Subject: Clamp-on grab rail for bathtubs

Hello,

We supply bathing aids to home-care shops. Many of our customers rent and may not drill into tub or wall, yet they need a firm hold while stepping into the bath, sitting down and getting up. We would like you to design a grab rail that clamps onto the side of the tub. We expect to sell 30,000 a year.

The tubs are enamelled. Their side walls are 110 to 150 mm thick, with a flat rim. Both faces are flat from 20 mm to 150 mm below the rim, and parallel within 3 degrees. No metal may touch the enamel. The hold should run along the rim, 160 to 230 mm above it, and a wet, soapy hand must not slip on it.

Users weigh up to 100 kg. They will put their whole weight on the hold, mostly at the middle but sometimes at one end. They also steady themselves with pulls of up to 150 N upward, along the tub or across it. Nothing should stick out more than 20 mm from the tub's outer or inner face where legs pass.

A carer must be able to fit the rail, and take it off again, with one common hand tool. It gets lifted on and off with one hand, so please keep it under 2.5 kg. It ships by post, assembled, in a carton measuring 350 x 400 x 40 mm inside.

It will live in warm, soapy water and bath cleaner, and should look at home beside bright taps. We can pay about 15 euros apiece, packed, at your door.

Kind regards,
Purchasing, home-care products

## Design

**What the tub and the bather ask for**

A user of 100 kg presses with 981 N. I rate the rail at 1,100 N downward at the middle of the grip, and at 200 N in any other direction. The cases to watch are weight on the grip, weight at one end, a soapy pull that could slide the rail off, and the stress from clamping itself.

**Holding a wall of unknown width**

1. *Two clamps, one under each end of an inverted U handle.* A single central clamp would tip under weight at one end of the grip, as its foot is only 31 mm wide. Two clamps stand 245 mm apart, share the weight at the middle and resist a pull along the tub. They are identical, which saves tools.

2. *Two L-like jaws with lapped straps, drawn together by a bolt above the rim.* The alternative is a screw through one leg that presses on the wall. To cover 110 to 150 mm it must stand out at least 40 mm on the narrowest wall, at shin height. My draw bolt's head and washers stand out 8.6 mm from the leg and stay above the rim.

3. *Travel of 62.5 mm, or 50 turns of M8.* The pads' tips stand 95 mm apart closed and 157.5 mm open. A 150 mm wall leaves 7.5 mm for slipping the rail on. A 110 mm wall leaves 7.5 mm of travel after six tightening turns. The slot is 70.5 x 9 mm, and its ends stop on the anchor bolt.

4. *The clamps swivel on the tube ends.* Fixed across the handle, they would make a pack 126 mm thick. Swung into its plane, the rail packs in about 299 x 347 x 32 mm. One M8 anchor bolt on each tube axis locks both swivel and slide.

**Carrying the weight through a folded strip**

5. *Jaws of S355 strip, 31.75 x 4.76 mm.* The sliding jaw folds back under its strap into a foot that rests on the rim. At worst the load bears on the foot's tip, 61.9 mm from the web's centre line. At the web's tapped hole, a user of 100 kg then gives 490 N x 61.9 mm / 90 mm³ = 337 MPa against a yield of 355. The rated 1,100 N gives 378 MPa, so that rating fails until the jaw strip changes.
   - S235 would yield.
   - Strip of 4 mm reaches about 480 MPa at 981 N.
   - Strip of 6 mm adds 0.4 kg, and the rail then weighs 2.6 kg.

6. *The legs are the springs.* Six turns past first touch close the jaws by 7.5 mm, which flexes the legs and presses the rubber. I estimate 250 N on each pad, to be tested. If that force bears at the middle of the pad's steel-backed length, the slotted strap sees 250 N x 114 mm / 86 mm³ = 331 MPa. The turns must therefore be counted.

7. *The fixed leg is square where the bolt's head seats and set in 2 degrees below that.* It springs back to about square as it clamps, so its pad lies along the wall.

8. *The web carries the draw bolt's thread.* It has 3.8 turns for a pull of about 250 N. This saves 60,000 nuts a year, and their fixing, which the price needs.

**A grip for a soapy hand**

9. *Steel tube of 25.4 x 1.5 mm, knurled over 140 mm.* Treated as a simple beam and taken at the knurl's roots, it sees 1,100 N x 245 mm / 4 / 545 mm³ = 124 MPa against 235. Solid bar would bring the rail to 3.7 kg. The grip's axis is 191.5 mm above the rim.

10. *Blind plugs close the tube.* Each has a flange welded all round, and a floor behind its thread, so water cannot get in.

11. *Plated carbon steel.* Stainless strip and tube would need no plating, but there is about 1.9 kg of steel in the tube and jaws, and the price aim speaks against them. Nickel under chromium also matches the taps.

**Keeping steel off the enamel**

12. *EPDM pads, 4 mm thick, on both legs and under the foot.* Smooth faces are the cheapest form. Each jaw pad has a lip, also 4 mm thick, round the end of its leg, as a bare end could touch the rim while the rail is lowered on. With soapy friction of 0.3, four jaw pads resist 4 x 250 x 0.3 = 300 N upward.

**How each piece is made**

- Handle: S235 tube, draw-bent twice at one radius of 50.8 mm. The knurl is rolled after bending, on the straight only. The handle is polished and plated once the plugs are in.
- Plugs: cold-headed from C10C with their flange, then drilled and tapped. The shape has no undercut, and a chamfer leads it into the tube.
- Jaws: pierced, cropped and bent from the same strip in dies, with an inside radius of 4 mm and rounded ends. They are deburred, polished and plated. The sliding jaw is tapped after bending, so its thread stays true.
- Pads: the foot's is die-cut from sheet. The legs' are moulded, for the lip, and have no undercut.
- Bought, in stainless steel: M8 x 25 and M8 x 85 hexagon bolts, 20 mm washers, and serrated lock washers for the draw bolts. All four bolts take a 13 mm spanner.

**Order of assembly**

1. Push the plugs into the handle and weld round their flanges. Close the last seam once the tube has cooled. Polish and plate.
2. Bond a pad to the fixed jaw and lay the sliding jaw in it. Bond on the sliding jaw's two pads with waterproof cement.
3. Pass the greased draw bolt through its lock washer, plain washer and the fixed leg into the web.
4. Set the clamp on the plug and slip the anchor washer in from the side. With the jaws closed, the greased anchor bolt goes up past the foot's tip and clears the draw bolt's end by 0.8 mm.
5. Repeat for the other clamp, turn both flat and pack.

On the tub, the anchor bolts are snugged, the draw bolts get their six turns, and the anchor bolts are then tightened to 12 N·m.

**Check against the brief**

| Target | Verdict |
|---|---|
| Walls 110 to 150 mm | Met: 95 to 157.5 mm between the pads' tips |
| Faces parallel within 3° | To be tested; toward that limit the pads may bear mainly at one end. At the upper end the legs flex over a shorter lever, and six turns may make them yield: strip and turns have to be worked out for that case |
| Flat faces 20 to 150 mm below the rim | Met: pads lie 20.5 to 142 mm below it |
| No metal on enamel | Met: 4 mm of rubber at every contact, and round the legs' ends, which can touch the rim while the rail is lowered on |
| Hold 160 to 230 mm above the rim | Met: axis at 191.5 mm, top at 204 mm |
| Wet hand must not slip | Knurled on the straight, smooth on the bends; to be tested |
| 100 kg at the middle | To be tested: 337 MPa of 355 at 981 N, but 378 at the rated 1,100 N, if the legs take no share. The jaw strip must change before the test |
| 100 kg at one end | Missed. The sum in 5 reaches yield at 516 N over one tube leg |
| 150 N upward | To be tested. With 250 N on each pad it slips at 300 N at the middle, but at 150 N over one clamp. That leaves no margin, so the pads must press harder |
| 150 N along the tub | Missed by the sum, and to be tested. One clamp holds 150 N; its lift is up to 150 x 271 / 245 = 166 N, as the lightly loaded feet take little of the pull. At the rated 200 N it is up to 221 N, so the rail may slip. Each pad must press with well over 221 / (2 x 0.3) = 368 N; force and turns have to be worked out together with the jaw strip |
| 150 N across the tub | To be tested. Estimated sway is 8 mm at 200 N, and clamping leaves little margin to yield, so the new strip has to be sized for clamping and pull together |
| At most 20 mm beyond the tub's faces | Met: pad and leg take about 9 mm; the bolt head, above the rim, reaches about 18 mm |
| One hand tool | Met: 13 mm spanner, with the 12 N·m judged by feel |
| Under 2.5 kg | Met with the present strip: about 2.2 kg. To be checked again with the thicker one |
| Carton 350 x 400 x 40 mm | Met: 299 x 347 x 32 mm |
| Soap and cleaner | To be tested. Plating hardly reaches deep into the blind threads, hence the grease |
| 15 euros | Not costed. Served by plated steel, one strip for all jaws, identical clamps and the tapped web |

**Weak spots to settle before release**

- The one-end shortfall is the price of the mass limit in S355. Strip of 7 mm, tightened by fewer turns, would cure it at 2.9 kg. The jaws must change to S700MC strip, somewhat thicker than now, as 981 N over one leg gives 675 MPa at 4.76 mm against a yield of 700; thickness, wider bends and price have to be worked out within 2.5 kg. Until then the 1,100 N rating does not hold even at the middle of the grip.
- The rail steadies a bather but does not catch a fall. A slipping bather will grab it all the same, so the top of each fixed jaw must be laser-marked after plating, as the makers' names on taps are: "For users up to 100 kg. Will not hold a fall." The instructions must open with the same words.
- Only the counted turns prevent overtightening. By the sum in 6, the jaws begin to yield at about 6.4 turns. The new strip must stay elastic for several turns past the count.

**Still open**

The model that follows doesn't have these yet:
- Jaw strip and pad force, with their load tests: they hold up the release.
- The laser-marked warning on the fixed jaws.

design.py (build123d, millimetres) builds the pieces and their assembly, and ends with product, the parts list, where each made piece names the folder of its shop programs. Its other words: bodies: what moves as one, the first standing still; order: each copy with the way it comes from, and how far; show: about six seconds of the product at work; stands: false if it is held, hung or bolted down; mounted: what a wall, door or bench holds; carries: the load of its use; yearly: how many are made in a year; spec: the ratings, loads, sizes and flows of such a product.

FILE: design.py
"""Clamp-on bathtub grab rail, lying flat with both clamps closed and swung into the plane of the handle."""
from build123d import *


# Handle
TUBE_D = 25.4
TUBE_WALL = 1.5
SPAN = 245  # between the tube ends
RISE = 147  # top of the straps to the axis of the grip
TUBE_BEND_R = 2 * TUBE_D
KNURL_L, KNURL_PITCH, KNURL_STARTS = 140, 3.5, 36  # pitch along the grip; grooves of each hand
KNURL_DEPTH = 0.2  # the grooves sink and the points rise by this; rolled after bending

# Hexagon bolts ISO 4017 M8, plain washers, and serrated lock washers DIN 6798 A
BOLT_D, PITCH, CLEAR_D, TAP_DRILL = 8, 1.25, 9, 6.8
HEAD_AF, HEAD_H, POINT = 13, 5.3, 0.6
DRAW_L = 85
ANCHOR_L = 25
WASHER_D, WASHER_BORE, WASHER_T = 20, 8.4, 1.5
LOCK_D, LOCK_RING_D, LOCK_T = 15, 11, 0.8
LOCK_TEETH, TOOTH_W, TOOTH_TWIST = 14, 2.4, 35
LOCK_H = 1.8  # as pressed by the bolt's head; 2.4 when free

# Blind plug: its flange stops on the tube end, is welded all round and seats the clamp
FLANGE_T = 3
PLUG_D = TUBE_D - 2 * TUBE_WALL - 0.3  # enters the raw bore at its smallest
PLUG_L, PLUG_CHAMFER = 23, 1.5
PLUG_THREAD_L, PLUG_HOLE_L, DRILL_POINT = 16, 18.5, 2
LEG_L = RISE - FLANGE_T  # tube ends to the axis of the grip

# Jaws: x runs from the anchor bolt toward the draw bolt's head; drops are measured from the top of the straps
BAR_W, BAR_T = 31.75, 4.76
JAW_STEEL = "structural steel S355"  # ordered as JAW_STOCK, which bends to half its thickness
JAW_STOCK = "pickled slit strip S355MC, EN 10149-2"
BEND_R = 4  # inside; rounded for the die
CROP_R = 17  # round ends
STRAP_TIP = -21
FIXED_X = 90  # outer face of the fixed leg, which is square where the draw bolt's head seats
TOE_DROP, TOE_L, TOE_IN = 50, 133, 2  # below that seat the leg is set in; it springs back to square as it clamps
SLIDING_X, SLIDING_DROP = -27, 177  # outer face and tip of the sliding leg
WEB_X = FIXED_X - BAR_T - 2  # outer face of the web, jaws closed
FOOT_TIP, FOOT_DROP = 19, 40.5  # tip and sole of the foot
DRAW_DROP = 23.5
DRAW_HEAD_X = FIXED_X + WASHER_T + LOCK_H  # underside of the head
TRAVEL = 50 * PITCH  # the pads' tips stand 95 to 157.5 mm apart, and clamp straight-sided walls of 105 to 155 mm
SLOT_L = TRAVEL + BOLT_D

# The toe's own frame: its origin is on the fixed leg's centre line, and -y runs down the toe
TOE = Location((FIXED_X - BAR_T / 2, -TOE_DROP, 0), (0, 0, -TOE_IN))

# Rubber pads
PAD_W, PAD_T = 31, 4
JAW_PAD_L, FOOT_PAD_L = 112, 55  # the jaw pad's lip, PAD_T thick, reaches past the end of the leg

MID = BAR_W / 2  # height of the middle plane above the floor


def knurled_grip():
    """Round bar along x, covered with four-sided points between crossing grooves."""
    rows = round(KNURL_L / KNURL_PITCH)

    def node(i, j):  # half pitches along and around: in turn a crossing of grooves and a point
        radius = TUBE_D / 2 + (KNURL_DEPTH if (i + j) % 2 else -KNURL_DEPTH)
        return Vector((i - rows) * KNURL_PITCH / 2, 0, radius).rotate(Axis.X, j * 180 / KNURL_STARTS)

    flanks = [Face(Wire.make_polygon([node(i, j), node(i + along, j), node(i, j + around)]))
              for i, j, along in ((0, 1, 1), (1, 0, 1), (1, 0, -1), (2, 1, -1)) for around in (1, -1)]
    pattern = [Location((row * KNURL_PITCH, 0, 0), (start * 360 / KNURL_STARTS, 0, 0))
               for row in range(rows) for start in range(KNURL_STARTS)]
    ends = [Face(Wire.make_polygon([node(i, j) for j in range(2 * KNURL_STARTS)])) for i in (0, 2 * rows)]
    return Solid(Shell([place * flank for place in pattern for flank in flanks] + ends))


def make_handle():
    """The origin is the middle of the grip."""
    with BuildPart() as handle:
        with BuildLine() as path:
            FilletPolyline((-SPAN / 2, -LEG_L), (-SPAN / 2, 0), (SPAN / 2, 0), (SPAN / 2, -LEG_L), radius=TUBE_BEND_R)
        with BuildSketch(Plane.XZ.offset(LEG_L)), Locations((-SPAN / 2, 0)):
            Circle(TUBE_D / 2)
            Circle(TUBE_D / 2 - TUBE_WALL, mode=Mode.SUBTRACT)
        sweep(path=path.wire())
        # The knurled length takes the place of the plain tube
        Box(KNURL_L, 2 * TUBE_D, 2 * TUBE_D, mode=Mode.SUBTRACT)
        add(knurled_grip())
        Cylinder(TUBE_D / 2 - TUBE_WALL, KNURL_L, rotation=(0, 90, 0), mode=Mode.SUBTRACT)
    return handle.part


def plug_blank():
    """The plug as headed; the origin is the middle of the flange's seat."""
    with BuildPart() as blank:
        with BuildSketch():
            Circle(TUBE_D / 2)
        extrude(amount=FLANGE_T)
        with BuildSketch():
            Circle(PLUG_D / 2)
        extrude(amount=PLUG_L)
        chamfer(blank.edges().sort_by(Axis.Z)[-1], PLUG_CHAMFER)  # lead-in
    return blank.part


def make_plug():
    with BuildPart() as plug:
        add(plug_blank())
        Hole(BOLT_D / 2, PLUG_THREAD_L)  # tapped M8
        Hole(TAP_DRILL / 2, PLUG_HOLE_L)
        with Locations((0, 0, PLUG_HOLE_L + DRILL_POINT / 2)):
            Cone(TAP_DRILL / 2, 0, DRILL_POINT, mode=Mode.SUBTRACT)
    return plug.part


def bent_bar(*corners):
    """Flat bar bent along a centre line, with both ends cropped round."""
    with BuildPart() as bar:
        with BuildSketch():
            with BuildLine():
                FilletPolyline(*corners, radius=BEND_R + BAR_T / 2)
            trace(line_width=BAR_T)
        extrude(amount=BAR_W / 2, both=True)
        for tip, corner in ((corners[0], corners[1]), (corners[-1], corners[-2])):
            out = Vector(tip) - Vector(corner)
            with BuildSketch(Plane(tip, x_dir=out, z_dir=out.cross(Vector(0, 0, 1)))):
                Rectangle(CROP_R, BAR_W, align=(Align.MAX, Align.CENTER))
                Circle(CROP_R, align=(Align.MAX, Align.CENTER), mode=Mode.SUBTRACT)
            extrude(amount=BAR_T, both=True, mode=Mode.SUBTRACT)
    return bar.part


def make_fixed_jaw():
    strap, tip = -BAR_T / 2, TOE * Location((0, -TOE_L, 0))
    with BuildPart() as jaw:
        add(bent_bar((STRAP_TIP, strap), (TOE.position.X, strap), TOE.position, tip.position))
        with Locations(Plane.ZX, Plane((FIXED_X, -DRAW_DROP, 0), z_dir=(1, 0, 0))):
            Hole(CLEAR_D / 2, BAR_T)  # for the anchor bolt and the draw bolt
    return jaw.part


def make_sliding_jaw():
    leg, strap, web, foot = SLIDING_X + BAR_T / 2, -1.5 * BAR_T, WEB_X - BAR_T / 2, BAR_T / 2 - FOOT_DROP
    with BuildPart() as jaw:
        add(bent_bar((leg, -SLIDING_DROP), (leg, strap), (web, strap), (web, foot), (FOOT_TIP, foot)))
        with BuildSketch(Plane.XZ.offset(BAR_T)), Locations((TRAVEL / 2, 0)):
            SlotOverall(SLOT_L, CLEAR_D)  # its ends stop on the anchor bolt
        extrude(amount=BAR_T, mode=Mode.SUBTRACT)
        with Locations(Plane((WEB_X, -DRAW_DROP, 0), z_dir=(1, 0, 0))):
            Hole(BOLT_D / 2, BAR_T)  # tapped M8: 3.8 turns bear far more than the legs can press
    return jaw.part


def make_jaw_pad():
    """The lip at the -x end covers the round end of the leg."""
    with BuildPart() as pad:
        with BuildSketch(Plane.XY.offset(-BAR_T)):
            with Locations((JAW_PAD_L / 2, 0)):
                SlotOverall(2 * (JAW_PAD_L + PAD_T), 2 * (CROP_R + PAD_T))
            with Locations((-JAW_PAD_L / 2, 0)):
                SlotOverall(2 * JAW_PAD_L, PAD_W, mode=Mode.INTERSECT)
        extrude(amount=BAR_T + PAD_T)
        with BuildSketch(Plane.XY.offset(-BAR_T)), Locations((JAW_PAD_L / 2, 0)):
            SlotOverall(2 * JAW_PAD_L, 2 * CROP_R)  # room for the leg
        extrude(amount=BAR_T, mode=Mode.SUBTRACT)
    return pad.part


def make_foot_pad():
    with BuildPart() as pad:
        with BuildSketch():
            SlotOverall(FOOT_PAD_L, PAD_W)
        extrude(amount=PAD_T)
    return pad.part


def hex_bolt(length):
    with BuildPart() as bolt:
        with BuildSketch():
            RegularPolygon(HEAD_AF / 2, 6, major_radius=False)
        extrude(amount=HEAD_H)
        with BuildSketch(Plane.XY.offset(HEAD_H)):
            Circle(HEAD_AF / 2)
        extrude(amount=-HEAD_H, taper=-60, mode=Mode.INTERSECT)  # chamfers the head's corners
        with BuildSketch():
            Circle(BOLT_D / 2)
        extrude(amount=-length)
        chamfer(bolt.edges().sort_by(Axis.Z)[0], POINT)
    return bolt.part


def make_anchor_bolt():
    return hex_bolt(ANCHOR_L)


def make_draw_bolt():
    return hex_bolt(DRAW_L)


def make_washer():
    with BuildPart() as washer:
        with BuildSketch():
            Circle(WASHER_D / 2)
            Circle(WASHER_BORE / 2, mode=Mode.SUBTRACT)
        extrude(amount=WASHER_T)
    return washer.part


def make_lock_washer():
    with BuildPart() as washer:
        with Locations((0, 0, LOCK_H / 2)):
            Cylinder(LOCK_RING_D / 2, LOCK_T)
            with PolarLocations(LOCK_D / 2 - TOOTH_W / 2, LOCK_TEETH):
                Box(TOOTH_W, TOOTH_W, LOCK_T, rotation=(TOOTH_TWIST, 0, 0))
            Cylinder(LOCK_D / 2, LOCK_H, mode=Mode.INTERSECT)
        Hole(WASHER_BORE / 2)
    return washer.part


if __name__ == "__main__":
    handle, plug, fixed_jaw, sliding_jaw = make_handle(), make_plug(), make_fixed_jaw(), make_sliding_jaw()
    jaw_pad, foot_pad = make_jaw_pad(), make_foot_pad()
    anchor_bolt, draw_bolt, washer, lock_washer = make_anchor_bolt(), make_draw_bolt(), make_washer(), make_lock_washer()
    clamps = [Location((-SPAN / 2, 0, MID)), Location((SPAN / 2, 0, MID), (0, 180, 0))]
    assembly = Compound(children=[
        Location((0, RISE, MID)) * handle,  # Handle-1
        *[c * Location((0, 0, 0), (-90, 0, 0)) * plug for c in clamps],  # Plug
        *[c * fixed_jaw for c in clamps],  # Fixed jaw
        *[c * sliding_jaw for c in clamps],  # Sliding jaw
        *[c * TOE * Location((-BAR_T / 2, JAW_PAD_L / 2 - TOE_L, 0), (0, -90, 90)) * jaw_pad for c in clamps],  # Jaw pad
        *[c * Location((SLIDING_X + BAR_T, JAW_PAD_L / 2 - SLIDING_DROP, 0), (0, 90, 90)) * jaw_pad for c in clamps],  # Jaw pad
        *[c * Location((FOOT_TIP + FOOT_PAD_L / 2, -FOOT_DROP, 0), (90, 0, 0)) * foot_pad for c in clamps],  # Foot pad
        *[c * Location((0, -2 * BAR_T, 0), (90, 0, 0)) * washer for c in clamps],  # Washer
        *[c * Location((FIXED_X, -DRAW_DROP, 0), (0, 90, 0)) * washer for c in clamps],  # Washer
        *[c * Location((FIXED_X + WASHER_T, -DRAW_DROP, 0), (0, 90, 0)) * lock_washer for c in clamps],  # Lock washer
        *[c * Location((0, -2 * BAR_T - WASHER_T, 0), (90, 0, 0)) * anchor_bolt for c in clamps],  # Anchor bolt
        *[c * Location((DRAW_HEAD_X, -DRAW_DROP, 0), (0, 90, 0)) * draw_bolt for c in clamps],  # Draw bolt
    ])

# Fitting: slacken the anchor bolts, set the jaws on the wall and snug those bolts again; turn each draw bolt
# six turns past the pads' first touch and no more, or the jaws take a set; tighten the anchor bolts to 12 N m.
CLAMP_N = 250  # on each jaw pad, after those six turns
DOWN_N, PULL_N = 1100, 200  # rated on the grip: downward, and in any other direction
SLACK = -720  # two turns of the anchor bolt free the swivel, and let the jaw slide without cocking
OPEN = -360 * TRAVEL / PITCH  # the draw bolt, jaws wide open
ON_TUB = OPEN / 2  # the draw bolt, jaws closed on a tub wall of middling width
# At these angles the bolts leave their threads
ANCHOR_OUT = -360 * (ANCHOR_L - WASHER_T - 2 * BAR_T) / PITCH
DRAW_OUT = -360 * (DRAW_L - DRAW_HEAD_X + WEB_X) / PITCH


def clamp(n, side, out):
    """One clamp's share of the product; out is the way along x in which its jaw opens."""
    fixed, sliding, plug = f"Fixed jaw-{n}", f"Sliding jaw-{n}", f"Plug-{n}"
    fixed_pad, sliding_pad, foot_pad = f"Jaw pad-{n}", f"Jaw pad-{n + 2}", f"Foot pad-{n}"
    anchor, anchor_washer = f"Anchor bolt-{n}", f"Washer-{n}"
    draw, draw_washer, lock_washer = f"Draw bolt-{n}", f"Washer-{n + 2}", f"Lock washer-{n}"
    tube_end, web = [out * SPAN / 2, 0, MID], [out * (SPAN / 2 - WEB_X), -DRAW_DROP, MID]
    up, down, outward, inward = [0, 1, 0], [0, -1, 0], [out, 0, 0], [-out, 0, 0]
    slackened = {f"{side} lock": SLACK}
    return {
        "bodies": {f"{side} clamp": [fixed, fixed_pad, anchor_washer, draw_washer, lock_washer],
                   f"{side} slider": [sliding, sliding_pad, foot_pad],
                   f"{side} anchor bolt": [anchor],
                   f"{side} draw bolt": [draw]},
        # The plugs are TIG welded round the flange and polished flush; the seam that seals the tube is closed once it has cooled.
        # The pads are bonded with a waterproof rubber-to-metal cement that cures.
        "joins": [[plug, "Handle-1", "weld"],
                  [fixed_pad, fixed, "glue"], [sliding_pad, sliding, "glue"], [foot_pad, sliding, "glue"]],
        "joints": [
            {"name": f"{side} lock", "type": "screw", "on": "handle", "moves": f"{side} anchor bolt",
             "at": tube_end, "axis": up, "pitch": PITCH, "range": [ANCHOR_OUT, 0], "comes_out": True},
            {"name": f"{side} swivel", "type": "hinge", "on": "handle", "moves": f"{side} clamp",
             "at": tube_end, "axis": up, "after": slackened, "lifted": True, "holds_by": [fixed, plug]},
            {"name": f"{side} jaw", "type": "slide", "on": f"{side} clamp", "moves": f"{side} slider",
             "at": tube_end, "axis": outward, "range": [0, TRAVEL], "after": slackened, "holds_by": [sliding, fixed]},
            {"name": f"{side} draw", "type": "screw", "on": f"{side} slider", "moves": f"{side} draw bolt",
             "at": web, "axis": outward, "pitch": PITCH, "range": [DRAW_OUT, 0], "comes_out": True, "after": slackened}],
        "stops": [{"joint": f"{side} jaw", "at": end, "between": [sliding, anchor]} for end in (0, TRAVEL)],
        # No spring: the hand, then the tub wall, spreads the jaws until the bolt's head meets its washer
        "followers": [{"joint": f"{side} jaw", "between": [draw, lock_washer], "toward": 1}],
        "order": [
            {"group": f"{side} jaws", "steps": [
                {"put": [fixed]},
                {"put": [fixed_pad], "from": outward, "travel": 10},
                {"put": [sliding], "from": outward, "travel": 40},
                {"put": [sliding_pad], "from": inward, "travel": 10},
                {"put": [foot_pad], "from": down, "travel": 10},
                {"put": [draw_washer], "from": inward, "travel": 10},
                {"put": [lock_washer], "from": inward, "travel": 10},
                {"put": [draw], "from": inward, "travel": DRAW_L + 5}]},  # greased
            {"put": [f"@{side} jaws"], "from": down, "travel": 30},
            {"put": [anchor_washer], "from": [0, 0, 1], "travel": 40},
            {"put": [anchor], "from": down, "travel": 40}],  # the blind thread is packed with grease
    }


LEFT, RIGHT = clamp(1, "left", -1), clamp(2, "right", 1)
USE = [(DOWN_N, [0, -1, 0]), (PULL_N, [0, 1, 0]), (PULL_N, [1, 0, 0]), (PULL_N, [0, 0, 1])]

product = {
    "name": "Clamp-on bathtub grab rail",
    "yearly": 30000,
    "pieces": {
        "Handle": {"folder": "handle", "material": "mild steel S235", "finish": "chrome"},
        "Plug": {"folder": "plug", "material": "cold-heading steel C10C", "finish": "chrome"},
        "Fixed jaw": {"folder": "fixed_jaw", "material": JAW_STEEL, "finish": "chrome"},
        "Sliding jaw": {"folder": "sliding_jaw", "material": JAW_STEEL, "finish": "chrome"},
        "Jaw pad": {"folder": "jaw_pad", "material": "rubber EPDM", "finish": "black rubber"},
        "Foot pad": {"folder": "foot_pad", "material": "rubber EPDM", "finish": "black rubber"},
        "Anchor bolt": {"bought": f"ISO4017 M8x{ANCHOR_L}", "finish": "stainless steel"},
        "Draw bolt": {"bought": f"ISO4017 M8x{DRAW_L}", "finish": "stainless steel"},
        "Washer": {"bought": f"plain washer M8, {WASHER_BORE} x {WASHER_D} x {WASHER_T}",
                   "material": "stainless steel 304", "finish": "stainless steel"},
        "Lock washer": {"bought": "serrated lock washer DIN 6798 A M8",
                        "material": "stainless spring steel 301", "finish": "stainless steel"},
    },
    "bodies": {"handle": ["Handle-1", "Plug-1", "Plug-2"], **LEFT["bodies"], **RIGHT["bodies"]},
    **{key: LEFT[key] + RIGHT[key] for key in ("joins", "joints", "stops", "followers")},
    "order": [{"put": ["Handle-1"]}, {"put": ["Plug-1", "Plug-2"], "from": [0, -1, 0], "travel": PLUG_L},
              *LEFT["order"], *RIGHT["order"]],
    "show": [
        {"move": {"left lock": SLACK, "right lock": SLACK}, "seconds": 0.5},
        {"move": {"left swivel": 90, "right swivel": -90}, "seconds": 1.5},
        {"move": {"left draw": OPEN, "right draw": OPEN}, "seconds": 2},
        {"move": {"left draw": ON_TUB, "right draw": ON_TUB}, "seconds": 1.5},
        {"move": {"left lock": 0, "right lock": 0}, "seconds": 0.5},
    ],
    # Nothing is fastened to the tub: the feet rest on its rim and the jaw pads hold by friction
    "stands": False,
    "mounted": ["Foot pad-1", "Foot pad-2", "Jaw pad-1", "Jaw pad-2", "Jaw pad-3", "Jaw pad-4"],
    # Downward is -y as the rail lies, and in use the clamps stand across the grip: a pull across the tub
    # is along x for the jaws and along z for the handle
    "carries": [{"on": ["Handle-1"], "newtons": newtons, "way": way} for newtons, way in USE],
    "spec": {
        "size": [SPAN - 2 * SLIDING_X, RISE + TUBE_D / 2 + TOE_DROP + TOE_L + PAD_T, BAR_W],
        "grams": 2200,
        "work": [{"drive": f"{side} draw", "by": "hand", "out": f"{side} jaw", "travel": TRAVEL, "newtons": CLAMP_N}
                 for side in ("left", "right")],
        "loads": [{"on": "Handle-1", "newtons": newtons, "way": way, "at": [0, RISE + TUBE_D / 2, MID]} for newtons, way in USE],
    },
}
